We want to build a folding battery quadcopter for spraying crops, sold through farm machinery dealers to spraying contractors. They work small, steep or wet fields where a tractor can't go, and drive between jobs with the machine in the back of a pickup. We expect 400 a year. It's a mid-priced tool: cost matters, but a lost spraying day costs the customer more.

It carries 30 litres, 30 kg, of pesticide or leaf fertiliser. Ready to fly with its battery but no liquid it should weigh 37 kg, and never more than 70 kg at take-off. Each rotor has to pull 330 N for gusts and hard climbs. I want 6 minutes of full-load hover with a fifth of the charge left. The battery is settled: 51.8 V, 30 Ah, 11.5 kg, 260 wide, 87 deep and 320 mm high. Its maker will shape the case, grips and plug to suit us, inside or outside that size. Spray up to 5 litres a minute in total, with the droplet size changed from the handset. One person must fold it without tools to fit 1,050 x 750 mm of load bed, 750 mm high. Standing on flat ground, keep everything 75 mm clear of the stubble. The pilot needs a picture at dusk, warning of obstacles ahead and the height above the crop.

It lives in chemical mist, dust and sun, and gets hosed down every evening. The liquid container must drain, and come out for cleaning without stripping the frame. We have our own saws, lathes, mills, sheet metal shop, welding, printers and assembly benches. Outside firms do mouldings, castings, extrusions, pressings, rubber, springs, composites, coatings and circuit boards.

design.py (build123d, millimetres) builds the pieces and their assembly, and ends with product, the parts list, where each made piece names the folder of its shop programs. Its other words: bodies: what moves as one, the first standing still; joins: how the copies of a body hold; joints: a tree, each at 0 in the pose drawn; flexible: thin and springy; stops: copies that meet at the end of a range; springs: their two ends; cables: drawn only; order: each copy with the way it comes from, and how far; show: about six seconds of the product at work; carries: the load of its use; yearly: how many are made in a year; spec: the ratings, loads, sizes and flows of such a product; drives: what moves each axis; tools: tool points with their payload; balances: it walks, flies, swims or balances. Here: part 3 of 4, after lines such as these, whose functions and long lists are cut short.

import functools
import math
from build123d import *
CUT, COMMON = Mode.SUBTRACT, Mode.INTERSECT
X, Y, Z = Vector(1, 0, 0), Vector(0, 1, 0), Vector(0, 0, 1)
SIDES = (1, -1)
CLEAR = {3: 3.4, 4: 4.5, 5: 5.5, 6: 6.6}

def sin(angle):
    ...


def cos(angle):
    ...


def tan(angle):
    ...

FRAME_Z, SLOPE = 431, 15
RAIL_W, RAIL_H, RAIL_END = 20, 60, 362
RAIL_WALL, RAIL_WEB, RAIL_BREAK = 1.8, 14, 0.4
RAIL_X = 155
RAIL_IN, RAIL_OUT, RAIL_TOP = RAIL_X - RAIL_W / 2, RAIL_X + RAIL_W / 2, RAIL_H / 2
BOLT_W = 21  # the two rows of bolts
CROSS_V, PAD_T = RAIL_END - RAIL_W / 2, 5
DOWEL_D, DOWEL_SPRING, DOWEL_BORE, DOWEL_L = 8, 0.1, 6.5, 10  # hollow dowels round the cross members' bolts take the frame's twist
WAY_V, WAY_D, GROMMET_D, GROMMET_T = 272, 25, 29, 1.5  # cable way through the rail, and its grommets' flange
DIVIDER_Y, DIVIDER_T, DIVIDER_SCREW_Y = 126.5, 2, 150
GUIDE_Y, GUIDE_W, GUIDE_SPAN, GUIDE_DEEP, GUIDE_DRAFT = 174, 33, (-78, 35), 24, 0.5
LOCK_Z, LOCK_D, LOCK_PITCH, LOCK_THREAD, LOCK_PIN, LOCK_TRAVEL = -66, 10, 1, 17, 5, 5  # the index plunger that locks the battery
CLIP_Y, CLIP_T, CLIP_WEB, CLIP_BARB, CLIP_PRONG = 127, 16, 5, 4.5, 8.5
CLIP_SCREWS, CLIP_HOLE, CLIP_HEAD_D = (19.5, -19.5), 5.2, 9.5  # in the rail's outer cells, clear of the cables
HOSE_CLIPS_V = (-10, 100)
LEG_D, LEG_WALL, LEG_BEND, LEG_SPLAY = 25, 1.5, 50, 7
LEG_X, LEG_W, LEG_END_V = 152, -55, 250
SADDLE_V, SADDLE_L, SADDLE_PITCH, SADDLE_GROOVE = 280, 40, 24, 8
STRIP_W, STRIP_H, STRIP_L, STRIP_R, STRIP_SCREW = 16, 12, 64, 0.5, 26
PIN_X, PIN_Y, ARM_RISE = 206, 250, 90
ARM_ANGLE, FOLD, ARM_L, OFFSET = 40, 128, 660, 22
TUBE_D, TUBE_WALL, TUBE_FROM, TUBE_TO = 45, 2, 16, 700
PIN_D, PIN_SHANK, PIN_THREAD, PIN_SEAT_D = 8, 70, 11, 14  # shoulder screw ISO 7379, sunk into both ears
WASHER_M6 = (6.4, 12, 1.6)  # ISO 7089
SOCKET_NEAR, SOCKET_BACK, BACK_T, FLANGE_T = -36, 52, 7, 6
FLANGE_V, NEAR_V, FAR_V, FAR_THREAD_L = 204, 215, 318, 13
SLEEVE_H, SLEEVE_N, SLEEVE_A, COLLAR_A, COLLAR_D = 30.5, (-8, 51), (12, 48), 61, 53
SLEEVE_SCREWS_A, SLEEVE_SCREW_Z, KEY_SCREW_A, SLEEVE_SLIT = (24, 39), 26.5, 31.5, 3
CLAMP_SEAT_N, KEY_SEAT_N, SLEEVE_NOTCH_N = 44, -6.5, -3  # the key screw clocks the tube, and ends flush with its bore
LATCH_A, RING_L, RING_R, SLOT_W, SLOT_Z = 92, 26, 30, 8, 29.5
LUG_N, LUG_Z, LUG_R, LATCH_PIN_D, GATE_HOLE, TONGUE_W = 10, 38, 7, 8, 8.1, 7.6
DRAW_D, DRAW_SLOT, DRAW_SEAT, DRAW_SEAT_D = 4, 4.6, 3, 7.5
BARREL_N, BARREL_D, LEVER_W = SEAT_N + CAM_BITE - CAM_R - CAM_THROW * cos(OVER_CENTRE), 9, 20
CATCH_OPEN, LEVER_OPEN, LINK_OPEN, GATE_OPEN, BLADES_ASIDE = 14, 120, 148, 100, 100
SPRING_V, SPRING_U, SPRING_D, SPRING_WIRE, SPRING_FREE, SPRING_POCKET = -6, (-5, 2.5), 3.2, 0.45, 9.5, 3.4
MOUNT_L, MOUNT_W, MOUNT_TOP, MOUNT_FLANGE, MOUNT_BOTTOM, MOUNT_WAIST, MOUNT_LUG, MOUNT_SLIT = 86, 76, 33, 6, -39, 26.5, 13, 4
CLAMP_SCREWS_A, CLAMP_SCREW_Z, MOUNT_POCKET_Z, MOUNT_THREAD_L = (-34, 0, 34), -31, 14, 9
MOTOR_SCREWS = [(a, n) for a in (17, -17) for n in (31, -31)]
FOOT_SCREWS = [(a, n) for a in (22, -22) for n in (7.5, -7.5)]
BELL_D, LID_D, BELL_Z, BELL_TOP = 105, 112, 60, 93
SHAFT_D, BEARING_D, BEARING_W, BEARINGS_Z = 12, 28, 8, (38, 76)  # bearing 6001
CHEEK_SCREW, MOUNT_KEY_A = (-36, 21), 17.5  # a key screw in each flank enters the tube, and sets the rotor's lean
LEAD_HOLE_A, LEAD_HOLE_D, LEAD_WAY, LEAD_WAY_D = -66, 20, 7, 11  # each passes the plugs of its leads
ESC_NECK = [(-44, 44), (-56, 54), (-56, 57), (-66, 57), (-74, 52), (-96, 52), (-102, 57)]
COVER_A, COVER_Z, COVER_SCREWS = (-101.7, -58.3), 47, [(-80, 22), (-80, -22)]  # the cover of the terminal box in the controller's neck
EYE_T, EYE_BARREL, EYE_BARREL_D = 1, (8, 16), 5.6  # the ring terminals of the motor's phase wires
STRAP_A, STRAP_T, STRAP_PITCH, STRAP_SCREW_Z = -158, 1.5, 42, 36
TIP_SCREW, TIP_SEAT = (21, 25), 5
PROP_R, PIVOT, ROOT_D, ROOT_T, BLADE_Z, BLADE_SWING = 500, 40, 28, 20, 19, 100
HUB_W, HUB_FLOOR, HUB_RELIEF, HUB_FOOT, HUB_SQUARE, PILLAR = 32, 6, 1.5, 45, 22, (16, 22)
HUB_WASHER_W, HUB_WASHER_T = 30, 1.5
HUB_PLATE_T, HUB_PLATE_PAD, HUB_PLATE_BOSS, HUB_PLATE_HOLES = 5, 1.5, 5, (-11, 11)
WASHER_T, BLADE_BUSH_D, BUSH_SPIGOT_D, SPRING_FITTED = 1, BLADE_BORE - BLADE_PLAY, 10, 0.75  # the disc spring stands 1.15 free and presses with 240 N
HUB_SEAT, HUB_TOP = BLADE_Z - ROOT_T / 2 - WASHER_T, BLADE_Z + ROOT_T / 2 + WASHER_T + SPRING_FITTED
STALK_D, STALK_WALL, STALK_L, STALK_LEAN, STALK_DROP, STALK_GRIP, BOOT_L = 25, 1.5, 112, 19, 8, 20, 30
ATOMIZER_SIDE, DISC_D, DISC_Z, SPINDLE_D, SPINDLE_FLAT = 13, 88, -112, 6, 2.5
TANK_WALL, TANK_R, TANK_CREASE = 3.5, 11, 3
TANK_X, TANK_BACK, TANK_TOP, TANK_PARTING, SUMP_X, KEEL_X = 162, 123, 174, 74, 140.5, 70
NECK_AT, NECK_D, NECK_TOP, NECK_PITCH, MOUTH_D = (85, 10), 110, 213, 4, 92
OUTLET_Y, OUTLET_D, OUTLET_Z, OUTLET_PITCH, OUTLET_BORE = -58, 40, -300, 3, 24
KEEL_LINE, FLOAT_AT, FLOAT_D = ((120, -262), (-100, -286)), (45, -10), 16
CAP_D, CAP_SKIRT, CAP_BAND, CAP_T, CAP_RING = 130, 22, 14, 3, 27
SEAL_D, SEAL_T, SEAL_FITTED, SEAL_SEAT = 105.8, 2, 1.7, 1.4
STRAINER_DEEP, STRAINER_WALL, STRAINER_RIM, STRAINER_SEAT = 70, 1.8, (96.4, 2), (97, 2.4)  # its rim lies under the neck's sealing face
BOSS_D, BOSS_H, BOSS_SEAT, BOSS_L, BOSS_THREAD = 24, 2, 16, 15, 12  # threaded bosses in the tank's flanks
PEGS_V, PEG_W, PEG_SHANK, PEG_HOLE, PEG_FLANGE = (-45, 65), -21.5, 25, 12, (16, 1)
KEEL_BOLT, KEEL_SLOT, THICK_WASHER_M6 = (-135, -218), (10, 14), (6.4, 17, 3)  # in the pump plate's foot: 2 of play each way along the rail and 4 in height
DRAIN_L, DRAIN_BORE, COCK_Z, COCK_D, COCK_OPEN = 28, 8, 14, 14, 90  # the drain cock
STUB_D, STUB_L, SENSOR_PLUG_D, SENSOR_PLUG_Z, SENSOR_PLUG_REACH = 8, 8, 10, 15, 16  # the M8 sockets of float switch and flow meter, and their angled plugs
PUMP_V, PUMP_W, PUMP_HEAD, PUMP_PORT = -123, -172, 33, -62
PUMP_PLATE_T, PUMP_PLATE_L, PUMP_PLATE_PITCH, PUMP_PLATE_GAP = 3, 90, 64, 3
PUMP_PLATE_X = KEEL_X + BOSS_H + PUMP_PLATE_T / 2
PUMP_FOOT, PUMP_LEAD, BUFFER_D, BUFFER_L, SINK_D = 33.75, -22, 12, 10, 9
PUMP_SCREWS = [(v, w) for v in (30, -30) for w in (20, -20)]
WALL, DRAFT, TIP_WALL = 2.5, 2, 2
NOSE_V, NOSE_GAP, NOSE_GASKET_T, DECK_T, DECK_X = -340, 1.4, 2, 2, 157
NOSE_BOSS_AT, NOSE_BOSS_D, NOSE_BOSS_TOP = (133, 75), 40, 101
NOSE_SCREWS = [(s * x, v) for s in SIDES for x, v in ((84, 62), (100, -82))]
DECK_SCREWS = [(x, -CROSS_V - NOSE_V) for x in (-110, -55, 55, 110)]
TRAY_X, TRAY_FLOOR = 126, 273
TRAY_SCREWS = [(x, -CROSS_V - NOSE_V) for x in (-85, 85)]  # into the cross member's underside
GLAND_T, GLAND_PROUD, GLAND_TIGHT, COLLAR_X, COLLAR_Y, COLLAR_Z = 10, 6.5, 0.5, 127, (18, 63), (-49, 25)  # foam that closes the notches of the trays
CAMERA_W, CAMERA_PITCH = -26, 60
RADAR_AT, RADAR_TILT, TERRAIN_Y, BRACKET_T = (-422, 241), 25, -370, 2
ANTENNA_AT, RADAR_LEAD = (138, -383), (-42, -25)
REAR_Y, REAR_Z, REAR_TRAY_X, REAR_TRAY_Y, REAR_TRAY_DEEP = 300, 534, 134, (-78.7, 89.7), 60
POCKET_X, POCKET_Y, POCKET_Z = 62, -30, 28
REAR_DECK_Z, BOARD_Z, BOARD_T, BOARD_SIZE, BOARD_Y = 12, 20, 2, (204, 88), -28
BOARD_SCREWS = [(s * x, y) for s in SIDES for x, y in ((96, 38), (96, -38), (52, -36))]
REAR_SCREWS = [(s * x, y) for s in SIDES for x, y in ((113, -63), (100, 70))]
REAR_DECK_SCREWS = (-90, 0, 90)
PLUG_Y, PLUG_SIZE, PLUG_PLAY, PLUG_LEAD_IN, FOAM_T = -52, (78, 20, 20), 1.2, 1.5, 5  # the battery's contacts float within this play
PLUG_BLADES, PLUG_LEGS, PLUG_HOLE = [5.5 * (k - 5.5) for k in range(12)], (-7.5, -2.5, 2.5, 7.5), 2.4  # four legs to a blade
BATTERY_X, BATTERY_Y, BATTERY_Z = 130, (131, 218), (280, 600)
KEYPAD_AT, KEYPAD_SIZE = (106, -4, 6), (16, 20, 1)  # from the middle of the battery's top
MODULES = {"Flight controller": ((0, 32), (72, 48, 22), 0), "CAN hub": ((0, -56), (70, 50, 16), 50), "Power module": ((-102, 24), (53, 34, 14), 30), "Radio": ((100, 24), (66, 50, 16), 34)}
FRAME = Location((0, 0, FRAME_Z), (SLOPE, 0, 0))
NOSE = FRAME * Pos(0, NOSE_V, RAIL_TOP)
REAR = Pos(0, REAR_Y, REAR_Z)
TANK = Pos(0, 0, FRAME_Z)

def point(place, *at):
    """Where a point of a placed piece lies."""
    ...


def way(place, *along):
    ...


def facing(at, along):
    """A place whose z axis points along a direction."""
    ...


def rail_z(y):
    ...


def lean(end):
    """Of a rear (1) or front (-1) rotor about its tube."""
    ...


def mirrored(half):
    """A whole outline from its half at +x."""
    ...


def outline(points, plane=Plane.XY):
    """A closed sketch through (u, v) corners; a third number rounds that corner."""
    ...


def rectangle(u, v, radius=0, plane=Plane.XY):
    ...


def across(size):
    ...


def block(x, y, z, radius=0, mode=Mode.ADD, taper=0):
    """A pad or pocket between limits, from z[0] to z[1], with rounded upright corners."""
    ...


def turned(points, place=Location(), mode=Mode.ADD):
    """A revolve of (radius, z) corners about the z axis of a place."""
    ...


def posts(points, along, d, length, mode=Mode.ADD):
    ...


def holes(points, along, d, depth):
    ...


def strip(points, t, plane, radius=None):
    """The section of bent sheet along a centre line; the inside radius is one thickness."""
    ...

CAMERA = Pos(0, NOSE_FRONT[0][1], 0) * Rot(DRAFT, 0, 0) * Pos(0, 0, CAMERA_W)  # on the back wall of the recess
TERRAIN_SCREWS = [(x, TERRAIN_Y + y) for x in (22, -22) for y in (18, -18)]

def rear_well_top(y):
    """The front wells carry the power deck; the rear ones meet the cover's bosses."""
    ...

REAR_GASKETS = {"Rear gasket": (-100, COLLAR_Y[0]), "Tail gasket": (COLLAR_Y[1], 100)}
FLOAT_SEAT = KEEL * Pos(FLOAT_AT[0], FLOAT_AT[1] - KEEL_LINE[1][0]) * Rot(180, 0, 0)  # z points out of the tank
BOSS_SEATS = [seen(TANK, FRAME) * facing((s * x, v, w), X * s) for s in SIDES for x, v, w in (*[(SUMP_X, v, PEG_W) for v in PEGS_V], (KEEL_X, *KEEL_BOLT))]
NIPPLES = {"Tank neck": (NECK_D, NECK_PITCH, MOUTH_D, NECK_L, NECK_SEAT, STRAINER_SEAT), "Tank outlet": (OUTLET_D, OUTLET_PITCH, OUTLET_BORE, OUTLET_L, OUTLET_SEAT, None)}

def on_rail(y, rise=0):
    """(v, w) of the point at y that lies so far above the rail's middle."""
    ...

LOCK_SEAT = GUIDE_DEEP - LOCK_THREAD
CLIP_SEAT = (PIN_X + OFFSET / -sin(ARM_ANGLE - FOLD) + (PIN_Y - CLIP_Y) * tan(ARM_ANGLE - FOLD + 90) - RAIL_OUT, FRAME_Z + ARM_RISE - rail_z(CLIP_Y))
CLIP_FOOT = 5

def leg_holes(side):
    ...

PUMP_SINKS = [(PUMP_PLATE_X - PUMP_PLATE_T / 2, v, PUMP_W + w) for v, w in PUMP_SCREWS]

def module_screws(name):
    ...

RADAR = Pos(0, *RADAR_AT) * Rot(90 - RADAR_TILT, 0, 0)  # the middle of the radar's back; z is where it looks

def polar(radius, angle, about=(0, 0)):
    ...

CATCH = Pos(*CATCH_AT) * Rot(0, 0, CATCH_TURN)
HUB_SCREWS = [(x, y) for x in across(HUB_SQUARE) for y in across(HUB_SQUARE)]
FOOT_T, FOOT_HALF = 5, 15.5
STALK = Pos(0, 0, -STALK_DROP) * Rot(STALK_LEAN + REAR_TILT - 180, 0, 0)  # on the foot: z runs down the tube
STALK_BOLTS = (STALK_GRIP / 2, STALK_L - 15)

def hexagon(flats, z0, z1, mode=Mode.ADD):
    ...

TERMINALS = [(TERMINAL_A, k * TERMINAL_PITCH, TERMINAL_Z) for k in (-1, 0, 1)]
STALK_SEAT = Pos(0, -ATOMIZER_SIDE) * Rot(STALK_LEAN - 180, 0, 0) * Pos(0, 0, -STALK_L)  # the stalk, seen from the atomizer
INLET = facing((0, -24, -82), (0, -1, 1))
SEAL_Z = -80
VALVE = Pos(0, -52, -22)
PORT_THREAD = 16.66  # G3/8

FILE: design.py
def make_pump(side=1):
    """Along y: a ribbed motor, and a head that draws from below and delivers upward, as its arrow shows. The foot faces the tank: the right pump has its head fitted half a turn round."""
    foot = -side * PUMP_FOOT
    with BuildPart() as pump:
        add(Solid.revolve(outline([(0, 36), (29, 36, 5), (29, -37), (0, -37)]), 360, Axis.Y))
        for y in range(-28, 28, 9):
            posts([(0, y, 0)], Y, 62, 3)
        extrude(rectangle(across(2 * PUMP_HEAD), across(2 * PUMP_HEAD), 12, Plane.XZ.offset(37)), 45)
        posts([(0, -82, 0)], -Y, 46, 5)
        extrude(outline(mirrored([(2, -12), (2, 3), (6, 3), (0.3, 13)]), Plane.XZ.offset(87)), 0.6)
        posts([(x, -82, z) for x in (24, -24) for z in (24, -24)], -Y, 7, 2)
        extrude(rectangle(across(76), across(56), 5, Plane.YZ.offset(foot)), side * 10)
        holes([(foot, v, w) for v, w in PUMP_SCREWS], side * X, 4, 9)
        add(Solid.revolve(outline([(0, 30), (4.05, 30), (4.05, 22), (16, 22), (16, -26), (4.05, -26), (4.05, -38), (13, -38), (13, -50), (0, -50)]), 360, Axis.Y), mode=CUT)
        holes([(0, PUMP_LEAD, 0)], side * X, 5, 30)
        holes([(0, PUMP_PORT, -PUMP_HEAD)], Z, 10, 2 * PUMP_HEAD)
        for s in SIDES:
            holes([(0, PUMP_PORT, s * PUMP_HEAD)], -s * Z, PORT_THREAD, 10)
    return pump.part


def make_pump_buffer():
    """Rubber between two steel plates: z = 0 is the one with the tapped hole, and the other has the stud."""
    with BuildPart() as buffer:
        turned([(2, 0), (BUFFER_D / 2, 0), (BUFFER_D / 2, BUFFER_L), (2, BUFFER_L), (2, BUFFER_L + 8), (0, BUFFER_L + 8), (0, 6), (2, 6)])
    return buffer.part


def make_pump_shaft():
    """Rotor and eccentric."""
    with BuildPart() as shaft:
        posts([(0, 29.5, 0)], -Y, 8, 70)
        posts([(0, 21.9, 0)], -Y, 31, 47.8)
        posts([(0, -39, 1.5)], -Y, 20, 10)
    return shaft.part


def make_adaptor():
    """A brass extension with G3/8 at both ends; z points out of the port."""
    with BuildPart() as adaptor:
        hexagon(21, 0, 22)
        posts([(0, 0, 0)], -Z, PORT_THREAD, 8)
        holes([(0, 0, -8)], Z, 10, 30)
        holes([(0, 0, 22)], -Z, PORT_THREAD, 10)
    return adaptor.part


PUSH_IN = {12: (21, 18, 30, 23, 8.4), 8: (15, 16, 23.5, 18.5, 5.6)}  # by hose: body, height of its axis, reach, depth for the hose, bore


def make_push_in(hose, ways=(1,)):
    """Swivel push-in elbow, G3/8; the hose leaves along +x. With both ways it is a tee."""
    body, rise, reach, deep, bore = PUSH_IN[hose]
    with BuildPart() as fitting:
        posts([(0, 0, 0)], -Z, PORT_THREAD, 8)
        hexagon(20, 0, 6)
        posts([(0, 0, 6)], Z, body - 2, rise + body / 2 - 5.5)
        for s in ways:
            posts([(0, 0, rise)], X * s, body, reach - 3)
            posts([(0, 0, rise)], X * s, body - 3, reach)
        holes([(0, 0, -8)], Z, bore + 1, rise + 8 + hose / 2)
        for s in ways:
            holes([(0, 0, rise)], X * s, bore, reach)
            holes([(s * reach, 0, rise)], -X * s, hose + 0.1, deep)
    return fitting.part


def in_push_in(hose, out, way=1):
    """Where a hose ends in its fitting, and a point so far out of its mouth."""
    _, rise, reach, deep, _ = PUSH_IN[hose]
    return (way * (reach - deep), 0, rise), (way * (reach + out), 0, rise)


FILTER_PORT, FILTER_DRAIN, FILTER_CAP = (0, -30, -19), (0, 30, -19), (-24, 0, -19)


def make_filter():
    """z = 0 is the end of the tank's outlet. It swivels until its union nut is tightened, so that its port can face the pumps. The drain's port lies ahead of mesh and valve."""
    with BuildPart() as cup:
        turned([(12, 0), (OUTLET_D / 2, 0), (OUTLET_D / 2, -3), (16, -3), (16, -6.5), (21, -6.5), (21, -32, 5), (0, -32), (0, -28), (12, -28)])
        posts([FILTER_PORT], Y, 23, FILTER_DRAIN[1] - FILTER_PORT[1])
        posts([FILTER_CAP], X, 23, -FILTER_CAP[0])
        holes([(0, 0, 0)], -Z, 24, 28)
        for at, inward in ((FILTER_PORT, Y), (FILTER_DRAIN, -Y)):
            holes([at], inward, 11, 30)
            holes([at], inward, PORT_THREAD, 9)
        holes([FILTER_CAP], X, 17, -FILTER_CAP[0])
    return cup.part


def make_drain_cock():
    """z points out of its port, toward the tail for a 12 mm hose."""
    with BuildPart() as cock:
        hexagon(22, 0, DRAIN_L)
        turned([(0, -8), (PORT_THREAD / 2, -8), (PORT_THREAD / 2, 0), (6, 0), *[(r, DRAIN_L + z) for r, z in ((6, 6), (6.7, 6), (6, 12), (6.7, 12), (5.5, 19), (0, 19))]])
        holes([(0, 0, -8)], Z, DRAIN_BORE, DRAIN_L + 27)
        holes([(0, -9, COCK_Z)], Y, COCK_D + 0.06, 18)
        holes([(0, 0, COCK_Z)], Y, 6.06, 11)
    return cock.part


def make_drain_handle():
    """The cock's plug, stem and handle; it is shut when the handle stands across the flow."""
    with BuildPart() as handle:
        posts([(0, -8.95, COCK_Z)], Y, COCK_D, 17.9)
        posts([(0, 0, COCK_Z)], Y, 6, 14)
        extrude(rectangle((-6, 24), (COCK_Z - 5, COCK_Z + 5), 4.5, Plane.XZ.offset(-12)), -5)
        holes([(-COCK_D, 0, COCK_Z)], X, DRAIN_BORE, 2 * COCK_D)
    return handle.part


def make_sensor_plug():
    """Moulded on its lead, which leaves along +x; z = 0 is the foot of the socket's stub."""
    with BuildPart() as plug:
        turned([(STUB_D / 2, 1), (SENSOR_PLUG_D / 2 + 0.5, 1), (SENSOR_PLUG_D / 2 + 0.5, STUB_L + 1), (SENSOR_PLUG_D / 2, STUB_L + 1), (SENSOR_PLUG_D / 2, SENSOR_PLUG_Z + 5, 2), (0, SENSOR_PLUG_Z + 5), (0, STUB_L), (STUB_D / 2, STUB_L)])
        posts([(0, 0, SENSOR_PLUG_Z)], X, 7, SENSOR_PLUG_REACH)
    return plug.part


def make_filter_nut():
    with BuildPart() as nut:
        turned([(OUTLET_D / 2, 10), (25, 10), (25, -6), (16.2, -6), (16.2, -3), (OUTLET_D / 2, -3)])
        posts([(*polar(25, 45 * k), -6) for k in range(8)], Z, 4, 16)
    return nut.part


def make_filter_cap():
    """Comes off by hand with the mesh, and a valve in the filter shuts as it does; z points away from the filter."""
    with BuildPart() as cap:
        turned([(0, -8), (8.5, -8), (8.5, 0), (12, 0), (12, 8, 2), (0, 8)])
        block(across(22), across(3), (8, 14))
    return cap.part


def make_tank_boss():
    """z = 0 lies on the tank's wall. Its thread is blind, so nothing leaks."""
    with BuildPart() as boss:
        turned([(0, BOSS_H), (BOSS_D / 2 - 2, BOSS_H), (BOSS_D / 2, 1), (BOSS_D / 2, 0), (BOSS_SEAT / 2, 0), (BOSS_SEAT / 2, -5), (6, BOSS_H - BOSS_L), (0, BOSS_H - BOSS_L)])
        holes([(0, 0, BOSS_H)], -Z, 6, BOSS_THREAD)
    return boss.part


METER_L, METER_STUB, FLOAT_STUB = 46, (-18, 0, 23), (0, 0, 9)


def make_flow_meter():
    with BuildPart() as meter:
        posts([(0, 0, 0)], -Z, PORT_THREAD, 8)
        posts([(0, 0, 0)], Z, 24, METER_L)
        block(across(36), across(30), (8, 38), 5)
        posts([METER_STUB], -X, STUB_D, STUB_L)
        holes([(0, 0, -8)], Z, 10, METER_L + 8)
        holes([(0, 0, METER_L)], -Z, PORT_THREAD, 9)
    return meter.part


def make_float_switch():
    """z points out of the tank."""
    with BuildPart() as switch:
        turned([(0, 9), (6, 9), (11, 5), (11, 2), (4, 2), (4, -24), (7, -26), (7, -68), (0, -68)])
        posts([FLOAT_STUB], Z, STUB_D, STUB_L)
    return switch.part


def make_float_bung():
    """Grips the tank's wall between a flange and a lip."""
    r = FLOAT_D / 2
    with BuildPart() as bung:
        turned([(3.8, 2), (11, 2), (11, 0), (r + 0.5, 0), (r + 0.5, -TANK_WALL), (r + 1.2, -TANK_WALL - 0.6), (r - 1, -9), (3.8, -9)])
    return bung.part


def make_vent():
    with BuildPart() as vent:
        turned([(0, 1.2), (7, 0.8), (7, 0), (3.1, 0), (3.1, -4.2), (3.7, -4.5), (2.5, -7), (0, -7)])
    return vent.part


def make_hose_clip():
    """z = 0 lies on the rail; the screw is on the origin."""
    with BuildPart() as clip:
        extrude(outline([(-5, 0), (16, 0), (16, 14, 5), (4.5, 14, 3), (4.5, 3), (-5, 3)], Plane.XZ), 7, both=True)
        holes([(10.3, -7, 7)], Y, 8.4, 14)
        holes([(0, 0, 0)], Z, CLEAR[4], 3)
    return clip.part


BATTERY_SEAT = rail_z(GUIDE_Y) + GUIDE_SPAN[1] - (RAIL_IN - BATTERY_X + 1) * tan(GUIDE_DRAFT)


def make_battery():
    """z = 0 is where its grooves end on the guides, y = 0 their middle. The guides locate it and bear it, and its plug stays clear of the socket's housing."""
    (front, back), (low, high) = [y - GUIDE_Y for y in BATTERY_Y], [z - BATTERY_SEAT for z in BATTERY_Z]
    plug, floor = Pos(0, REAR_Y + PLUG_Y - GUIDE_Y, REAR_Z + POCKET_Z + 1 - BATTERY_SEAT), RAIL_IN - GUIDE_DEEP - 0.25
    mouth = lambda wider: [across(side + 2 * wider) for side in PLUG_SIZE[:2]]
    with BuildPart() as pack:
        block(across(2 * BATTERY_X - 2), (front + 1, back - 1), (low, high - 36), 7)
        block(across(2 * BATTERY_X), (front, back), (high - 40, high - 8), 8)
        block(across(2 * BATTERY_X - 3), (front + 1.5, back - 1.5), (high - 8, high), 8, taper=25)
        block(across(108), (back - 20, plug.position.Y + 18), (plug.position.Z, high + 3), 6, taper=3)
        block(across(130), (-30, 22), (high, high - 5), 12, CUT, taper=30)  # room for the fingers
        extrude(plug * rectangle(*mouth(PLUG_PLAY), 2), 15, mode=CUT)
        extrude(plug * rectangle(*mouth(PLUG_PLAY + PLUG_LEAD_IN), 2 + PLUG_LEAD_IN), PLUG_LEAD_IN, taper=45, mode=CUT)
        for s in SIDES:
            groove = mirrored([(GUIDE_W / 2, 0), (GUIDE_W / 2, low + 20), (GUIDE_W / 2 + 5, low)])  # its mouth flares
            extrude(outline(groove, Plane.YZ.offset(s * floor)), s * 20, mode=CUT)
            extrude(outline([(s * floor, low + 20), (s * floor, low), (s * (floor - 4), low)], Plane.XZ), GUIDE_W / 2, both=True, mode=CUT)
            holes([(s * floor, 0, rail_z(GUIDE_Y) + LOCK_Z - BATTERY_SEAT)], -s * X, LOCK_PIN + 1, LOCK_TRAVEL + 1)
            block((s * (BATTERY_X - 1.5), s * BATTERY_X), (-14, -4), (high - 38, high - 20), mode=CUT)
            block((s * 86, s * 118), (-20, 12), (high, high + 7), 3, taper=10)
            extrude(Pos(s * KEYPAD_AT[0], KEYPAD_AT[1], high + KEYPAD_AT[2]) * rectangle(*map(across, KEYPAD_SIZE[:2]), 2), KEYPAD_SIZE[2], mode=CUT)
            block((s * 80, s * 95), (-15, 7), (high, high + 4), mode=CUT)  # takes the handle's end
            block((s * 20, s * 95), (front, front + 2.5), (low + 20, high - 60), mode=CUT)
    return pack.part


def make_lock_body():
    """z = 0 is the underside of its hexagon."""
    with BuildPart() as body:
        turned([(0, 0), (LOCK_D / 2, 0), (LOCK_D / 2, 0.6 - LOCK_THREAD), (LOCK_D / 2 - 0.6, -LOCK_THREAD), (0, -LOCK_THREAD)])
        hexagon(13, 0, 6)
        holes([(0, 0, 6)], -Z, LOCK_PIN + 0.06, LOCK_THREAD + 6)
    return body.part


def make_lock_pin():
    r, tip = LOCK_PIN / 2, -LOCK_THREAD - LOCK_TRAVEL
    with BuildPart() as pin:
        turned([(0, tip), (r - 0.4, tip), (r, tip + 0.4), (r, 6.3), (6.5, 6.3), (6.5, 13, 6), (10.5, 18, 1.5), (10.5, 22, 2), (5, 26.3, 6), (0, 26.3)])
    return pin.part


def make_battery_handle():
    with BuildPart() as handle:
        extrude(strip([(-95, 4), (-72, 4), (-45, 17), (45, 17), (72, 4), (95, 4)], 4, Plane.XZ.offset(4), 20), 11, both=True)
    return handle.part


def make_battery_keypad():
    """A button and four charge lamps. The pack's output is dead until it is seated and a button is held."""
    with BuildPart() as keypad:
        block(*map(across, KEYPAD_SIZE[:2]), (0, KEYPAD_SIZE[2]), 2)
        posts([(0, -3, KEYPAD_SIZE[2])], Z, 9, 0.6)
        holes([(3 * k - 4.5, 6, KEYPAD_SIZE[2]) for k in range(4)], -Z, 1.8, 0.4)
    return keypad.part


def make_battery_socket():
    """Five blades for each pole, and between them four short contacts, which close last: the bus, and the loop that tells the pack that it is seated."""
    with BuildPart() as socket:
        block(across(PLUG_SIZE[0]), across(PLUG_SIZE[1]), (0, PLUG_SIZE[2]), 2)
        chamfer(socket.edges().group_by(Axis.Z)[-1], PLUG_LEAD_IN)
        for x in PLUG_BLADES:
            for span in ((-7, -1), (1, 7)) if x in PLUG_BLADES[5:7] else (across(14),):
                block((x - 1.5, x + 1.5), span, (12, PLUG_SIZE[2]), mode=CUT)
    return socket.part


SOCKET_PITCH, SOCKET_Z = 12, 7.5


def module_sockets(name):
    """Four sockets in each long side and two in each end, by side and number; z points out."""
    long, wide, _ = MODULES[name][1]
    return {**{(side, k): facing(((k - 1.5) * SOCKET_PITCH, s * (wide / 2 - 3), SOCKET_Z), Y * s) for side, s in (("rear", 1), ("front", -1)) for k in range(4)},
            **{(side, k): facing((s * (long / 2 - 3), (k - 0.5) * SOCKET_PITCH, SOCKET_Z), X * s) for side, s in (("left", 1), ("right", -1)) for k in range(2)}}


def make_module(name):
    """A cased board with sockets all round."""
    (x, v), (long, wide, high), _ = MODULES[name]
    with BuildPart() as case:
        block(across(long), across(wide), (0, high), 4)
        chamfer(case.edges().group_by(Axis.Z)[-1], 1)
        for socket in module_sockets(name).values():
            extrude(rectangle(across(9), across(5), 0, Plane(socket.position, Z.cross(way(socket, 0, 0, 1)), way(socket, 0, 0, 1))), 3, mode=CUT)
        holes([(a - x, 0, 0) for a, _ in module_screws(name)], Z, 3, 6)
        if name == "Radio":
            block(across(30), across(30), (high, high + 8), 3)
            turned([(6, high + 1), (14, high + 1), (14, high + 8), (6, high + 8)], mode=CUT)
    return case.part


def make_foam_pad():
    with BuildPart() as pad:
        block(across(64), across(40), (0, 3), 4)
    return pad.part


MAST_L = 60


def make_mast():
    with BuildPart() as mast:
        hexagon(8, 0, MAST_L)
        holes([(0, 0, 0)], Z, 4, 10)
        holes([(0, 0, MAST_L)], -Z, 4, 10)
    return mast.part


def make_gnss_antenna():
    with BuildPart() as antenna:
        turned([(0, -7), (2, -7), (2, 0), (14, 0), (14, 12), (12, 30, 4), (0, 30)])
    return antenna.part


def make_whip():
    """z = 0 is the tray's underside."""
    with BuildPart() as whip:
        turned([(0, 11), (3, 11), (3, 0), (6, 0), (6, -18), (4.5, -24), (2.5, -136, 2), (0, -136)])
    return whip.part


CAMERA_DEEP, LAMP_X = 10, 33


def make_camera():
    """z = 0 is its back."""
    with BuildPart() as camera:
        block(across(98), across(36), (0, CAMERA_DEEP), 7)
        turned([(0, CAMERA_DEEP + 9), (6, CAMERA_DEEP + 9), (7, CAMERA_DEEP + 12), (9.5, CAMERA_DEEP + 12), (10.5, CAMERA_DEEP), (0, CAMERA_DEEP)])
        for s in SIDES:
            turned([(9, CAMERA_DEEP), (9, CAMERA_DEEP + 2), (11.5, CAMERA_DEEP + 2), (12, CAMERA_DEEP)], Pos(s * LAMP_X, 0))
        holes([(x, 0, 0) for x in across(CAMERA_PITCH)], Z, 3, 7)
    return camera.part


def make_headlamp():
    with BuildPart() as lamp:
        turned([(0, 0), (9, 0), (9, 1.5), (5, 3), (0, 3.4)])
    return lamp.part


RADAR_DEEP = 17


def make_obstacle_radar():
    with BuildPart() as radar:
        block(across(62), across(64), (0, RADAR_DEEP), 6)
        block(across(69), (-14, 18), (0, RADAR_DEEP - 5), 2)  # a pad on each flank
        holes([(s * 20, -10, 0) for s in SIDES], Z, 3, 7)
    return radar.part


def make_radome():
    with BuildPart() as face:
        block(across(56), across(58), (0, 1.5), 5, taper=20)
    return face.part


def make_terrain_radar():
    with BuildPart() as radar:
        block(across(56), across(50), (0, 14), 5, taper=4)
        holes([(x, y - TERRAIN_Y, 0) for x, y in TERRAIN_SCREWS], Z, 4, 9)
    return radar.part


# ---------------------------------------------------------------- where each copy goes, in the order of assembly

PLACES, BODIES, SCREWS = {}, {"frame": []}, {}
JOINS, JOINTS, STOPS, SPRINGS, DRIVES = [], [], [], [], []
SCREW_NAMES = {"ISO4762": "Cap screw M", "ISO7380": "Button screw M", "ISO10642": "Countersunk screw M", "TAPPING": "Tapping screw "}


def last(piece, back=0):
    return f"{piece}-{len(PLACES[piece]) - back}"


def fit(piece, *places, come=Z, travel=40, body="frame", **words):
    """Sets copies of a piece and gives their steps; come is the side they come from, in their own axes."""
    steps = []
    for place in places:
        PLACES.setdefault(piece, []).append(place)
        BODIES.setdefault(body, []).append(last(piece))
        steps.append({"put": [last(piece)], "from": way(place, *come), "travel": travel, **words})
    return steps


def screws(standard, d, length, place, points, out, body="frame", sunk=0):
    """Screws whose heads bear at these points of a place, and stand out that way."""
    piece = f"{SCREW_NAMES[standard]}{d}x{length}"
    SCREWS[piece] = (standard, d, length)
    return fit(piece, *[place * facing(p, out) for p in points], travel=length + sunk + 2, body=body)


def together(*steps):
    """The parts of one bought unit go in as one."""
    return [{**steps[0], "put": [name for step in steps for name in step["put"]]}]


def group(name, steps, come, travel=60, **words):
    return [{"group": name, "steps": steps}, {"put": [f"@{name}"], **(words or {"from": come, "travel": travel})}]


def join(a, b, how):
    JOINS.append([last(a), last(b), how])


def hinge(name, on, place, axis, **words):
    JOINTS.append({"name": name, "type": "hinge", "on": on, "moves": name, "at": place.position, "axis": way(place, *axis), **words})


def drive(joint, by, rated, peak, rpm):
    DRIVES.append({"joint": joint, "by": [last(piece) for piece in by], "rated": rated, "peak": peak, "speed": 6 * rpm, "brake": False})


def slide(name, place, travel, **words):
    JOINTS.append({"name": name, "type": "slide", "on": "frame", "moves": name, "at": place.position, "axis": way(place, 0, 0, 1), "range": [0, travel], **words})


def hand_name(side):
    return "Left" if side > 0 else "Right"


# Each arm: side (1 left), end (1 rear), and how far its hub stands from square to the tube; a blade may lag on its bolt
LAGS = {"front left blade 1": -3, "rear right blade 1": 5, "rear right blade 2": -6}
ARMS = {"front left": (1, -1, -2), "front right": (-1, -1, 9), "rear left": (1, 1, 4), "rear right": (-1, 1, 1)}


def socket_place(side, end):
    """A front socket is the rear one of its side, turned over."""
    return Pos(side * PIN_X, end * PIN_Y, FRAME_Z + end * ARM_RISE) * Rot(0 if end > 0 else 180, 0, 0)


def arm_place(side, end):
    """a, n and the hinge's axis."""
    return Location(Plane(socket_place(side, end).position, x_dir=(side * cos(ARM_ANGLE), end * sin(ARM_ANGLE), 0), z_dir=Z * side * end))

def tube_place(side, end):
    """On the tube's axis, beside the hinge pin, and leaning with the rotor."""
    return arm_place(side, end) * Pos(0, OFFSET) * Rot((0 if side == end else 180) + side * end * lean(end), 0, 0)


def motor_place(side, end):
    return tube_place(side, end) * Pos(ARM_L, 0)


def foot_place(side):
    return motor_place(side, 1) * Pos(0, 0, MOUNT_BOTTOM) * Rot(0, 0, 180 if side > 0 else 0)


def atomizer_place(side):
    return foot_place(side) * STALK * STALK_SEAT.inverse()


def pump_place(side):
    return FRAME * Pos(side * (PUMP_PLATE_X + PUMP_PLATE_T / 2 + BUFFER_L + PUMP_FOOT), PUMP_V, PUMP_W)


def elbow_places(side):
    """The inlet's, under its adaptor, and the outlet's."""
    head = FRAME * Pos(pump_place(side).position.X, PUMP_V + PUMP_PORT, PUMP_W)
    return head * Location(Plane((0, 0, -PUMP_HEAD - 22), x_dir=(-side * cos(35), -sin(35), 0), z_dir=-Z)), head * Location(Plane((0, 0, PUMP_HEAD), x_dir=(side * 0.35, 1, 0), z_dir=Z))


def hose_clip_place(side, v):
    return FRAME * Location(Plane((side * (RAIL_X - 4.5), v, -RAIL_TOP), x_dir=X * side, z_dir=-Z))


def pad_place(x, v, out):
    return FRAME * Location(Plane((x, v, 0), x_dir=Z, z_dir=X * out))


def beside(side, x, thick):
    """For a flat piece that stands square to the cross axis, from x outward."""
    return Location(Plane.YZ.offset(x if side > 0 else -x - thick))


def guide_place(side):
    return Location(Plane((side * RAIL_IN, GUIDE_Y, rail_z(GUIDE_Y)), x_dir=Z, z_dir=-X * side))


def build_member(end):
    member = FRAME * Pos(0, end * CROSS_V)
    steps = fit("Cross member", member)
    for side in SIDES:
        for w in (BOLT_W, -BOLT_W):
            steps += fit("Dowel", member * facing((side * (RAIL_IN - DOWEL_L / 2), 0, w), X * side), travel=DOWEL_L)
            join("Dowel", "Cross member", "press")
        if end > 0:
            steps += fit("Member collar", REAR * beside(side, COLLAR_X, FOAM_T), come=Z * side, travel=30)
            join("Member collar", "Cross member", "press")  # stretched over it
    return group("rear member" if end > 0 else "front member", steps, -X, 40)


def build_frame():
    steps = []
    for side in SIDES:
        rail = fit(f"{hand_name(side)} rail", FRAME * Pos(side * RAIL_X, 0))
        for end in SIDES:
            rail += fit("Nut strip", FRAME * Pos(side * RAIL_X, end * SADDLE_V, RAIL_WALL - RAIL_TOP) * Rot(0, 0, 90 - 90 * side), come=Y * end * side, travel=120)
            rail += screws("ISO7380", 4, 8, FRAME, [(side * RAIL_X, end * (SADDLE_V - STRIP_SCREW), -RAIL_TOP)], -Z)
            for s in SIDES:
                rail += fit("Rail grommet", FRAME * facing((side * RAIL_X + s * RAIL_W / 2, end * WAY_V, 0), X * s), travel=8)
                join("Rail grommet", f"{hand_name(side)} rail", "snap")
        for v in PEGS_V:
            for s in SIDES:
                rail += fit("Peg grommet", FRAME * facing((side * RAIL_X + s * RAIL_W / 2, v, PEG_W), X * s), travel=8)
                join("Peg grommet", f"{hand_name(side)} rail", "snap")
        steps += group(f"{hand_name(side).lower()} rail", rail, X * side)
        if side > 0:
            steps += build_member(1) + build_member(-1)
    for side in SIDES:
        for end in SIDES:
            pad = pad_place(side * RAIL_OUT, end * CROSS_V, side)
            steps += fit("Bolt pad", pad) + screws("ISO7380", 6, 40, pad, [(w, 0, PAD_T) for w in (BOLT_W, -BOLT_W)], Z)
    steps += fit("Divider", Pos(0, DIVIDER_Y, rail_z(DIVIDER_SCREW_Y)), travel=80)
    for side in SIDES:
        steps += screws("TAPPING", 4.2, 9.5, FRAME, [(side * (RAIL_IN - DIVIDER_T), *on_rail(DIVIDER_SCREW_Y, w / cos(SLOPE))) for w in (BOLT_W, -BOLT_W)], -X * side)
        guide = guide_place(side)
        steps += fit("Battery guide", guide) + screws("TAPPING", 4.2, 9.5, guide, [(w / cos(SLOPE), 0, WALL) for w in (BOLT_W, -BOLT_W)], Z, sunk=GUIDE_DEEP)
        for v in HOSE_CLIPS_V:
            steps += fit("Hose clip", hose_clip_place(side, v)) + screws("TAPPING", 4.2, 9.5, hose_clip_place(side, v), [(0, 0, 3)], Z)
    lock = guide_place(1) * Pos(LOCK_Z, 0, LOCK_SEAT) * Rot(180, 0, 0)
    steps += together(*fit("Lock body", lock, travel=30), *fit("Lock pin", lock, body="battery lock"))
    slide("battery lock", lock, LOCK_TRAVEL, holds_by=[last("Lock body"), last("Lock pin")])
    for side, end, _ in ARMS.values():
        rows, (near, far) = (BOLT_W, -BOLT_W), [pad_place(side * RAIL_IN, end * v, -side) for v in (NEAR_V, FAR_V)]
        steps += fit(f"{hand_name(side)} socket", socket_place(side, end), come=X * side)
        steps += fit("Bolt pad", far) + screws("ISO7380", 6, 35, far, [(w, 0, PAD_T) for w in rows], Z)
        steps += screws("ISO7380", 6, 40, FRAME, [(side * (RAIL_OUT + FLANGE_T), end * NEAR_V, w) for w in rows], X * side)
        steps += fit("Bolt pad", near) + fit("Lock nut M6", *[near * Pos(w, 0, PAD_T) for w in rows], travel=12)
        clip = Location(Plane((side * RAIL_OUT, end * CLIP_Y, rail_z(end * CLIP_Y)), x_dir=X * side, z_dir=-Y * side * end))
        steps += fit("Arm clip", clip, come=X) + screws("TAPPING", 4.8, 13, clip, [(CLIP_FOOT, y, 0) for y in CLIP_SCREWS], X, sunk=CLIP_SEAT[0])
    return steps


BOARD = REAR * Pos(0, BOARD_Y, BOARD_Z)


def build_power():
    deck = fit("Power deck", REAR)
    for x, y in BOARD_SCREWS:
        deck += fit("Board standoff", REAR * Pos(x, BOARD_Y + y, REAR_DECK_Z), come=-Z, travel=12)
        join("Board standoff", "Power deck", "press")  # self-clinched
    steps = group("power deck", deck, way(FRAME, 0, -1, 0), 30)
    steps += screws("TAPPING", 4.2, 9.5, FRAME, [(x, CROSS_V - RAIL_W / 2 - DECK_T, 0) for x in REAR_DECK_SCREWS], -Y)
    plug = REAR * Pos(0, PLUG_Y, BOARD_Z + BOARD_T)
    steps += group("board", fit("Distribution board", BOARD) + fit("Battery socket", plug), Z)
    join("Battery socket", "Distribution board", "solder")
    return steps + screws("ISO7380", 3, 8, BOARD, [(*at, BOARD_T) for at in BOARD_SCREWS], Z) + fit("Socket gasket", plug)


def glands(name, tray, place, wall):
    steps = []
    for side in SIDES:
        steps += fit(name, place * beside(side, wall - GLAND_PROUD, GLAND_T), come=Y, travel=50)
        join(name, tray, "glue")
    return steps


def shut_rear():
    tray = fit("Rear tray", REAR) + glands("Rear gland", "Rear tray", REAR, REAR_TRAY_X)
    for name in REAR_GASKETS:
        tray += fit(name, REAR * Pos(0, 0, -NOSE_GAP))
        join(name, "Rear tray", "glue")
    steps = fit("Rear cover", REAR, travel=100) + group("rear tray", tray, -Z, 100)
    return steps + screws("TAPPING", 4.8, 19, REAR, [(x, y, rear_well_top(y) - WALL) for x, y in REAR_SCREWS], -Z)


CAMERA_BACK = NOSE * CAMERA * Rot(90, 0, 0)
TERRAIN = Pos(0, TERRAIN_Y, TRAY_FLOOR)


def module_place(name):
    return NOSE * Pos(*MODULES[name][0], DECK_T + (0 if module_screws(name) else 3))


def build_avionics():
    deck = fit("Avionics deck", NOSE)
    deck += fit("Foam pad", NOSE * Pos(*MODULES["Flight controller"][0], DECK_T))
    for name in MODULES:
        deck += fit(name, module_place(name)) + screws("ISO7380", 3, 6, NOSE, [(*at, 0) for at in module_screws(name)], -Z)
    join("Foam pad", "Avionics deck", "glue")
    join("Foam pad", "Flight controller", "glue")
    for s in SIDES:
        mast = NOSE * Pos(s * NOSE_BOSS_AT[0], NOSE_BOSS_AT[1], DECK_T)
        deck += fit("Mast", mast) + screws("ISO7380", 4, 8, mast, [(0, 0, -DECK_T)], -Z) + fit("GNSS antenna", mast * Pos(0, 0, MAST_L))
    return group("avionics", deck, way(NOSE, 0, 0, 1)) + screws("ISO7380", 4, 8, NOSE, [(*at, DECK_T) for at in DECK_SCREWS], Z)


def shut_nose():
    """The tray slides in between the landing loops and is screwed to the frame. Its leads come up through the deck into the open sockets, and the cover goes on last."""
    up, cover = way(NOSE, 0, 0, 1), fit("Nose cover", NOSE)
    for name, seat in (("Nose gasket", 0), ("Deck gasket", DECK_T)):
        cover += fit(name, NOSE * Pos(0, 0, seat + NOSE_GAP - NOSE_GASKET_T), come=-Z)
        join(name, "Nose cover", "glue")
    radar = fit("Radar bracket", TERRAIN) + together(*fit("Obstacle radar", RADAR), *fit("Radome", RADAR * Pos(0, 0, RADAR_DEEP)))
    radar += screws("ISO7380", 3, 8, RADAR, [(s * 20, -10, -BRACKET_T) for s in SIDES], -Z)
    tray = fit("Nose tray", NOSE) + together(*fit("Camera", CAMERA_BACK), *fit("Headlamp", *[CAMERA_BACK * Pos(s * LAMP_X, 0, CAMERA_DEEP) for s in SIDES]))
    tray += screws("ISO7380", 3, 8, CAMERA_BACK, [(x, 0, -WALL) for x in across(CAMERA_PITCH)], -Z) + group("radar", radar, -Z)
    tray += fit("Terrain radar", TERRAIN * Pos(0, 0, -BRACKET_T) * Rot(180, 0, 0)) + screws("ISO7380", 4, 12, Pos(0, 0, TRAY_FLOOR), [(*at, WALL) for at in TERRAIN_SCREWS], Z)
    for s in SIDES:
        whip = Pos(s * ANTENNA_AT[0], ANTENNA_AT[1], TRAY_FLOOR)
        tray += fit("Whip antenna", whip, come=-Z) + fit("Lock nut M6", whip * Pos(0, 0, WALL), travel=12)
    tray += glands("Nose gland", "Nose tray", NOSE, TRAY_X)
    for s in SIDES:
        tray += fit("Member seal", NOSE * Pos(s * (TRAY_X - WALL), 0) * Rot(0, s * DRAFT, 0) * beside(s, -FOAM_T, FOAM_T), come=-Z * s, travel=10)
        join("Member seal", "Nose tray", "glue")
    steps = group("nose tray", tray, -up, path=[way(NOSE, 0, 0, -RAIL_H - 2), way(NOSE, 0, -220, 0)])
    steps += screws("ISO7380", 4, 10, NOSE, [(*at, -RAIL_H - WALL) for at in TRAY_SCREWS], -Z, sunk=35)
    return steps + group("nose cover", cover, up, 110) + screws("TAPPING", 4.8, 19, NOSE, [(*at, -WALL) for at in NOSE_SCREWS], -Z)


def build_legs():
    steps = []
    for side in SIDES:
        ends = [FRAME * Pos(side * LEG_X, end * SADDLE_V, LEG_W) for end in SIDES]
        steps += fit("Leg saddle", *ends, come=-Z)
        steps += fit(f"{hand_name(side)} landing loop", FRAME * Pos(side * LEG_X, 0, LEG_W) * Rot(0, -side * LEG_SPLAY, 0), come=leg_holes(side)[1])
        for end in ends:
            seats = [end * facing((0, v, LEG_W + RAIL_TOP), -Z) for v in across(SADDLE_PITCH)]
            steps += fit("Leg saddle", end * Rot(180, 0, 0), travel=25) + fit("Leg washer", *seats, travel=5)
            steps += [step for seat in seats for step in screws("ISO4762", 6, 65, seat, [(0, 0, WASHER_M6[2])], Z)]
    return steps


PUMPS = {1: "Pump", -1: "Right pump"}


def build_pump(side):
    name, pump, plate = f"{hand_name(side).lower()} pump", pump_place(side), FRAME * Pos(0, PUMP_V) * Rot(0, 0, 90 - 90 * side)
    unit = PUMPS[side], f"{PUMPS[side]} shaft"
    steps = together(*fit(unit[0], pump), *fit(unit[1], pump, body=name))
    steps += fit("Pump buffer", *[plate * facing(Vector(p) + X * PUMP_PLATE_T, X) for p in PUMP_SINKS], come=-Z, travel=12)
    steps += fit("Pump plate", plate, come=-X) + screws("ISO10642", 4, 8, plate, PUMP_SINKS, -X)
    inlet, outlet = elbow_places(side)
    steps += fit("Inlet adaptor", inlet * Pos(0, 0, -22), travel=12) + fit("Inlet elbow", inlet, travel=12) + fit("Outlet elbow", outlet, travel=12)
    hinge(name, "frame", pump, Y)
    drive(name, unit, 0.3, 0.6, 3000)
    return group(name, steps, way(FRAME, 0, 0, -1)) + screws("TAPPING", 4.8, 13, plate, [(RAIL_X, v, -RAIL_TOP - PUMP_PLATE_T) for v in across(PUMP_PLATE_PITCH)], -Z)


def build_motor(name, motor, bell):
    arm, rotor, bearings = f"{name} arm", f"{name} rotor", [motor * Pos(0, 0, z) for z in BEARINGS_Z]
    fixed = fit("Stator", motor, travel=60, body=arm) + fit("Winding", motor, body=arm) + fit("Bearing outer ring", *bearings, body=arm)
    steps = together(*fixed, *fit("Bearing inner ring", *bearings, body=rotor), *fit("Bell", bell, body=rotor))
    return steps + screws("ISO4762", 4, 14, motor, [(*at, MOUNT_TOP - MOUNT_FLANGE) for at in MOTOR_SCREWS], -Z, arm)


def build_propeller(name, hub, hand):
    rotor = f"{name} rotor"
    steps = fit("Hub", hub, body=rotor) + fit("Hub washer", hub * Pos(0, 0, HUB_FLOOR), body=rotor)
    steps += screws("ISO4762", 4, 14, hub, [(*at, HUB_FLOOR + HUB_WASHER_T) for at in HUB_SCREWS], Z, rotor)
    hinge(rotor, f"{name} arm", hub, Z * hand)
    drive(rotor, ("Stator", "Bell"), 8, 16, 3900)
    for k in (1, 2):
        blade, pivot, piece = f"{name} blade {k}", hub * Rot(0, 0, 180 * (k - 1)) * Pos(PIVOT, 0), "Anticlockwise blade" if hand > 0 else "Clockwise blade"
        steps += fit("Blade bush", pivot * Pos(0, 0, HUB_SEAT), body=rotor) + fit("Blade washer", pivot * Pos(0, 0, HUB_SEAT), body=rotor)
        lag = LAGS.get(blade, 0)
        steps += fit(piece, pivot * Pos(0, 0, BLADE_Z) * Rot(0, 0, lag), body=blade) + fit("Blade washer", pivot * Pos(0, 0, BLADE_Z + ROOT_T / 2), body=rotor)
        steps += fit("Blade spring", pivot * Pos(0, 0, HUB_TOP - SPRING_FITTED), body=rotor)
        hinge(blade, rotor, pivot, Z, range=[-BLADE_SWING - lag, BLADE_SWING - lag], holds_by=[last("Blade washer"), last(piece)])
    steps += fit("Hub plate", hub * Pos(0, 0, HUB_TOP), body=rotor)
    return steps + screws("ISO7380", 6, 40, hub, [(s * PIVOT, 0, HUB_TOP + HUB_PLATE_T + HUB_PLATE_BOSS) for s in SIDES], Z, rotor)


def build_atomizer(name, side):
    arm, disc, foot, atomizer = f"{name} arm", f"{name} disc", foot_place(side), atomizer_place(side)
    stalk = foot * STALK
    bushed = fit("Stalk foot", foot, body=arm) + fit("Grommet", foot * Pos(LEAD_WAY, 0, -FOOT_T), travel=10, body=arm)
    join("Grommet", "Stalk foot", "press")
    steps = group(f"{name} foot", bushed, way(foot, 0, 0, -1)) + screws("ISO4762", 4, 12, foot, [(*at, -FOOT_T) for at in FOOT_SCREWS], -Z, arm)
    steps += fit("Stalk", stalk, body=arm) + fit("Boot", stalk * Pos(0, 0, STALK_GRIP - 0.6), travel=100, body=arm)
    join("Boot", "Stalk", "press")  # stretched over it
    steps += together(*fit("Atomizer", atomizer, come=way(STALK_SEAT, 0, 0, 1), body=arm), *fit("Atomizer seal", atomizer * Pos(0, 0, SEAL_Z), body=arm), *fit("Spindle", atomizer, body=disc))
    for s in STALK_BOLTS:
        steps += screws("ISO7380", 4, 40, stalk, [(FOOT_HALF, 0, s)], X, arm) + fit("Lock nut M4", stalk * facing((-FOOT_HALF, 0, s), -X), travel=12, body=arm)
    steps += fit("Disc", atomizer * Pos(0, 0, DISC_Z + 4), come=-Z, body=disc) + screws("ISO4762", 3, 8, atomizer, [(0, 0, DISC_Z - 8)], -Z, disc)
    hinge(disc, arm, atomizer, Z * side)
    drive(disc, ("Atomizer", "Spindle"), 0.12, 0.25, 14000)
    steps += fit("Inlet hose", atomizer, come=way(INLET, 0, 0, 1), travel=15, body=arm) + fit("Check valve", atomizer * VALVE, travel=15, body=arm)
    join("Inlet hose", "Atomizer", "press")  # both ends are held by push-in collets
    join("Inlet hose", "Check valve", "press")
    return steps


def stowed(name, aside=0):
    """Hub square to the tube and blades along it, or turned aside from the body."""
    side, end, turn = ARMS[name]
    return {f"{name} rotor": -turn * side * end - aside, **{blade: angle - LAGS.get(blade, 0) for blade, angle in ((f"{name} blade 1", 90), (f"{name} blade 2", -90))}}


LATCH_OPEN = {"catch": CATCH_OPEN, "lever": LEVER_OPEN, "link": LINK_OPEN, "gate": GATE_OPEN}  # in the order of opening


def unlatched(name):
    return {f"{name} {part}": angle for part, angle in LATCH_OPEN.items()}


TUBES = {-1: "Arm tube", 1: "Rear arm tube"}


def build_arm(name):
    side, end, turn = ARMS[name]
    arm, root, tube, motor = f"{name} arm", arm_place(side, end), tube_place(side, end), motor_place(side, end)
    first = f"front {name.split()[1]}"  # the front arm folds first
    before = {**stowed(first, BLADES_ASIDE), f"{first} arm": FOLD} if end > 0 else {}
    hinge(arm, "frame", root, -Z, range=[0, FOLD], after={**before, **stowed(name), **unlatched(name)})
    joint = JOINTS[-1]
    steps = fit("Sleeve", root, body=arm)
    for flip in (0, 180):
        steps += fit("Hinge bush", root * Rot(flip, 0, 0) * Pos(0, 0, SLEEVE_H), body=arm)
        join("Hinge bush", "Sleeve", "press")
    steps += fit("Sleeve grommet", root * facing((TUBE_FROM, OFFSET, 0), X), travel=55, body=arm)
    join("Sleeve grommet", "Sleeve", "snap")
    steps += fit(TUBES[end], tube, come=X, travel=50, body=arm) + fit("Tube grommet", motor * Pos(LEAD_HOLE_A, 0), travel=10, body=arm)
    join("Sleeve", TUBES[end], "clamp")
    join("Tube grommet", TUBES[end], "snap")
    steps += screws("ISO7380", 5, 8, root, [(KEY_SCREW_A, KEY_SEAT_N, 0)], -Y, arm) + screws("ISO4762", 4, 35, root, [(a, CLAMP_SEAT_N, SLEEVE_SCREW_Z) for a in SLEEVE_SCREWS_A], Y, arm)
    bell = motor * Rot(0, 0, 90 + turn)
    steps += group(f"{name} drive", fit("Motor mount", motor, body=arm) + build_motor(name, motor, bell), way(motor, 1, 0, 0), 90)
    for s in SIDES:
        steps += screws("ISO7380", 4, 6, motor, [(MOUNT_KEY_A, s * MOUNT_WAIST, 0)], Y * s, arm)
    steps += screws("ISO7380", 5, 25, motor, [(a, MOUNT_LUG, CLAMP_SCREW_Z) for a in CLAMP_SCREWS_A], Y, arm)
    join("Motor mount", TUBES[end], "clamp")
    unit = ("Front controller", "Green lamp") if end < 0 else ("Rear controller", "Red lamp")
    steps += together(*[step for piece in (*unit, "Terminal block", "Phase seal") for step in fit(piece, motor, come=-X, body=arm)])
    steps += fit("Strap", motor * Pos(STRAP_A, 0), come=-Z, travel=70, body=arm)
    for s in SIDES:
        steps += screws("ISO7380", 4, 10, motor, [(CHEEK_SCREW[0], s * (MOUNT_WAIST + 2.5), CHEEK_SCREW[1])], Y * s, arm)
        steps += screws("ISO7380", 3, 8, motor, [(STRAP_A + a, s * (TUBE_D / 2 + STRAP_T), STRAP_SCREW_Z) for a in across(STRAP_PITCH)], Y * s, arm)
    steps += fit("Ring terminal", *[motor * Pos(at) for at in TERMINALS], travel=20, body=arm) + screws("ISO7380", 4, 6, motor, [Vector(at) + Z * EYE_T for at in TERMINALS], Z, arm)
    steps += fit("Terminal cover", motor, body=arm) + screws("ISO7380", 3, 10, motor, [(*at, ESC_NECK[-2][1]) for at in COVER_SCREWS], Z, arm)
    steps += build_atomizer(name, side) if end > 0 else []
    tip = motor * Location(Plane.YZ.offset(MOUNT_L / 2))
    steps += fit("Tip cap", tip, body=arm) + screws("ISO4762", 3, 12, tip, [(s * TIP_SCREW[0], TIP_SCREW[1], TIP_SEAT) for s in SIDES], Z, arm)
    steps += build_propeller(name, bell * Pos(0, 0, BELL_TOP), side * end)
    steps = group(arm, steps, way(root, 0, -1, 0), 70)
    pin = Pos(root.position)
    under = pin * facing((0, 0, -PIN_SHANK / 2), -Z)
    steps += fit("Hinge pin", pin * Pos(0, 0, PIN_SHANK / 2), travel=90) + fit("Hinge washer", under, travel=14) + fit("Lock nut M6", under * Pos(0, 0, WASHER_M6[2]), travel=12)
    clip, socket = f"Arm clip-{list(ARMS).index(name) + 1}", f"{hand_name(side)} socket-{1 if end < 0 else 2}"
    steps += build_latch(name, socket)
    joint["holds_by"] = [last("Gate"), last(TUBES[end])]  # the gate holds it open and the arm clip folded
    STOPS.extend([{"joint": arm, "at": 0, "between": [last(TUBES[end]), socket]}, {"joint": arm, "at": FOLD, "between": [last(TUBES[end]), clip]}])
    return steps


def build_latch(name, socket):
    side, end, _ = ARMS[name]
    root, (catch, lever, link, gate) = arm_place(side, end), unlatched(name)
    ring = Location(Plane(point(root, LATCH_A, OFFSET, 0), x_dir=way(root, 0, 1, 0), z_dir=way(root, side * end, 0, 0)))
    top, bottom, barrel = ring * Pos(LUG_N, LUG_Z), ring * Pos(LUG_N, -LUG_Z), ring * Pos(BARREL_N, LUG_Z)
    steps = fit("Gate", ring, come=-X, body=gate) + fit("Gate pin", bottom * Rot(90 - 90 * side * end, 0, 0), travel=30)
    JOINS.append([last("Gate pin"), socket, "press"])
    steps += fit("Link pin", top, come=Z * side * end, travel=30, body=link)
    steps += group(f"{name} latch", fit("Lever", ring, body=lever) + fit("Barrel nut", barrel, body=link), way(ring, -1, 0, 0), 30)
    steps += screws("ISO4762", DRAW_D, 30, top, [(DRAW_SEAT, 0, 0)], X, link)
    bolt = last(f"Cap screw M{DRAW_D}x30")
    JOINS.append([bolt, last("Link pin"), "linked"])  # the bolt passes through the pin and pulls on its seat
    pivot = ring * CATCH
    seats = [pivot * facing((u, SPRING_V, 0), X) for u in SPRING_U]
    steps += group(catch, fit("Catch", pivot, body=catch) + fit("Catch spring", seats[0], come=-Z, travel=12, body=lever), way(pivot, 0, -1, 0), 40)
    steps += fit("Catch pin", pivot * Rot(90 - 90 * side * end, 0, 0), travel=25, body=lever)
    join("Catch pin", "Lever", "press")
    SPRINGS.append({"copy": last("Catch spring"), "from": [lever, seats[0].position], "to": [catch, seats[1].position]})
    hinge(link, "frame", top, -Z, range=[0, LINK_OPEN], after={lever: LEVER_OPEN}, holds_by=[last("Lever"), last("Gate")])
    hinge(lever, link, barrel, -Z, range=[0, LEVER_OPEN], after={catch: CATCH_OPEN}, holds_by=[last("Catch"), last("Gate")])
    hinge(catch, lever, pivot, -Z, range=[0, CATCH_OPEN])
    hinge(gate, "frame", bottom, Z, range=[0, GATE_OPEN], after={lever: LEVER_OPEN, link: LINK_OPEN}, holds_by=[last("Lever"), last("Gate")])
    STOPS.extend([{"joint": lever, "at": 0, "between": [last("Lever"), last("Gate")]}, {"joint": lever, "at": LEVER_OPEN, "between": [last("Lever"), bolt]}])
    STOPS.extend({"joint": catch, "at": angle, "between": [last("Catch"), last("Lever")]} for angle in (0, CATCH_OPEN))
    return steps


FILTER = TANK * Pos(0, OUTLET_Y, OUTLET_Z)
METER = FILTER * Location(Plane(FILTER_PORT, x_dir=X, z_dir=-Y))
TEE = METER * Pos(0, 0, METER_L)
FLOAT = TANK * FLOAT_SEAT
DRAIN = FILTER * Location(Plane(FILTER_DRAIN, x_dir=-Z, z_dir=Y))
SENSOR_PLUGS = {1: FLOAT * Location(Plane(FLOAT_STUB, x_dir=Y, z_dir=Z)), -1: METER * Location(Plane(METER_STUB, x_dir=(0, 2, 1), z_dir=-X))}
BATTERY = Pos(0, GUIDE_Y, BATTERY_SEAT)

def build_tank():
    """Drained by its cock, the tank lifts out again after six screws, the two push-in hoses at the tee and the two sensor plugs."""
    neck = TANK * Pos(*NECK_AT, NECK_TOP)
    tank = fit("Tank", TANK) + fit("Tank neck", neck) + fit("Tank outlet", FILTER * Rot(180, 0, 0))
    for nipple in NIPPLES:
        join(nipple, "Tank", "weld")  # spin-welded
    for seat in BOSS_SEATS:
        tank += fit("Tank boss", TANK * seat, travel=20)
        join("Tank boss", "Tank", "weld")
    tank += together(*fit("Float switch", FLOAT, travel=70), *fit("Float bung", FLOAT))
    tank += together(*fit("Filter", FILTER, come=-Z), *fit("Filter nut", FILTER), *fit("Filter cap", FILTER * facing(FILTER_CAP, -X))) + fit("Flow meter", METER) + fit("Tee", TEE)
    tank += together(*fit("Drain cock", DRAIN, travel=12), *fit("Drain handle", DRAIN, body="drain"))
    hinge("drain", "frame", DRAIN * Pos(0, 0, COCK_Z), -Y, range=[0, COCK_OPEN], holds_by=[last("Drain cock"), last("Drain handle")])
    join("Float bung", "Tank", "press")
    join("Tank", "Left rail", "rests")
    join("Tank", "Right rail", "rests")
    cap = neck * Pos(0, 0, SEAL_FITTED)
    steps = group("tank", tank, Z, 420) + fit("Sensor plug", *SENSOR_PLUGS.values(), travel=10)
    for side in SIDES:
        steps += fit("Tank peg", *[FRAME * facing((side * (SUMP_X + BOSS_H + PEG_SHANK), v, PEG_W), X * side) for v in PEGS_V])
        foot = FRAME * facing((side * (PUMP_PLATE_X + PUMP_PLATE_T / 2), *KEEL_BOLT), X * side)
        steps += fit("Keel washer", foot, travel=10) + screws("ISO7380", 6, 16, foot, [(0, 0, THICK_WASHER_M6[2])], Z)
    basket = neck * Pos(0, 0, -STRAINER_SEAT[1])
    steps += group("strainer", fit("Strainer", basket) + fit("Strainer mesh", basket, come=-Z, travel=80), Z, 80)
    join("Strainer mesh", "Strainer", "weld")  # by ultrasound
    lid = fit("Tank cap", cap, body="cap") + fit("Cap gasket", cap * Pos(0, 0, -SEAL_T), come=-Z, body="cap") + fit("Vent", cap * Pos(0, 0, CAP_T + 1.2), body="cap")
    steps += group("cap", lid, Z)
    join("Strainer", "Tank neck", "rests")
    join("Cap gasket", "Tank cap", "press")
    join("Vent", "Tank cap", "press")  # pushed in past its barb
    JOINTS.append({"name": "cap", "type": "screw", "on": "frame", "moves": "cap", "at": cap.position, "axis": Z, "pitch": NECK_PITCH, "range": [0, 360 * (CAP_SKIRT - 2) / NECK_PITCH], "comes_out": True})
    return steps


def build_battery():
    pack = fit("Battery", BATTERY, travel=340, body="battery", aside={last("Lock pin"): X * LOCK_TRAVEL})
    slide("battery", BATTERY, 340, comes_out=True, after={"battery lock": LOCK_TRAVEL}, holds_by=[last("Lock pin"), last("Battery")])
    STOPS.append({"joint": "battery", "at": 0, "between": [last("Battery"), last("Battery guide")]})
    top = Pos(0, GUIDE_Y, BATTERY_Z[1])
    for s in SIDES:
        pack += fit("Battery keypad", top * Pos(s * KEYPAD_AT[0], *KEYPAD_AT[1:]), body="battery")
        join("Battery keypad", "Battery", "glue")  # a self-adhesive membrane, put on by the pack's maker
    return together(*pack, *fit("Battery handle", top * Pos(0, 0, -2), body="battery"))


# Every lead is plugged in before its bay is shut
ORDER = [*build_frame(), *build_power(), *build_avionics(), *build_pump(1), *build_pump(-1), *[step for name in ARMS for step in build_arm(name)], *build_tank(),
         *shut_rear(), *build_legs(), *shut_nose(), *build_battery()]


# ---------------------------------------------------------------- cables and hoses

CABLES = []
RUBBER, RED_LEAD, HOSE = "black rubber", "#c0281e plastic", "clear"
HOSE_AT, POWER_AT, SMALL_AT = (0, -4), (2.9, 3.6), (6.6, -0.8)  # n and z in the sleeve's grommet
POWER_OFF, SMALL_OFF, ATOMIZER_OFF, NOSE_OFF, SMALL_X = 2.8, 6.4, 7, 1.8, 3.8  # from the middle of the rear and the front bundle, and of the rail


def at(place, *points, body="frame"):
    return [(body, point(place, *p)) for p in points]
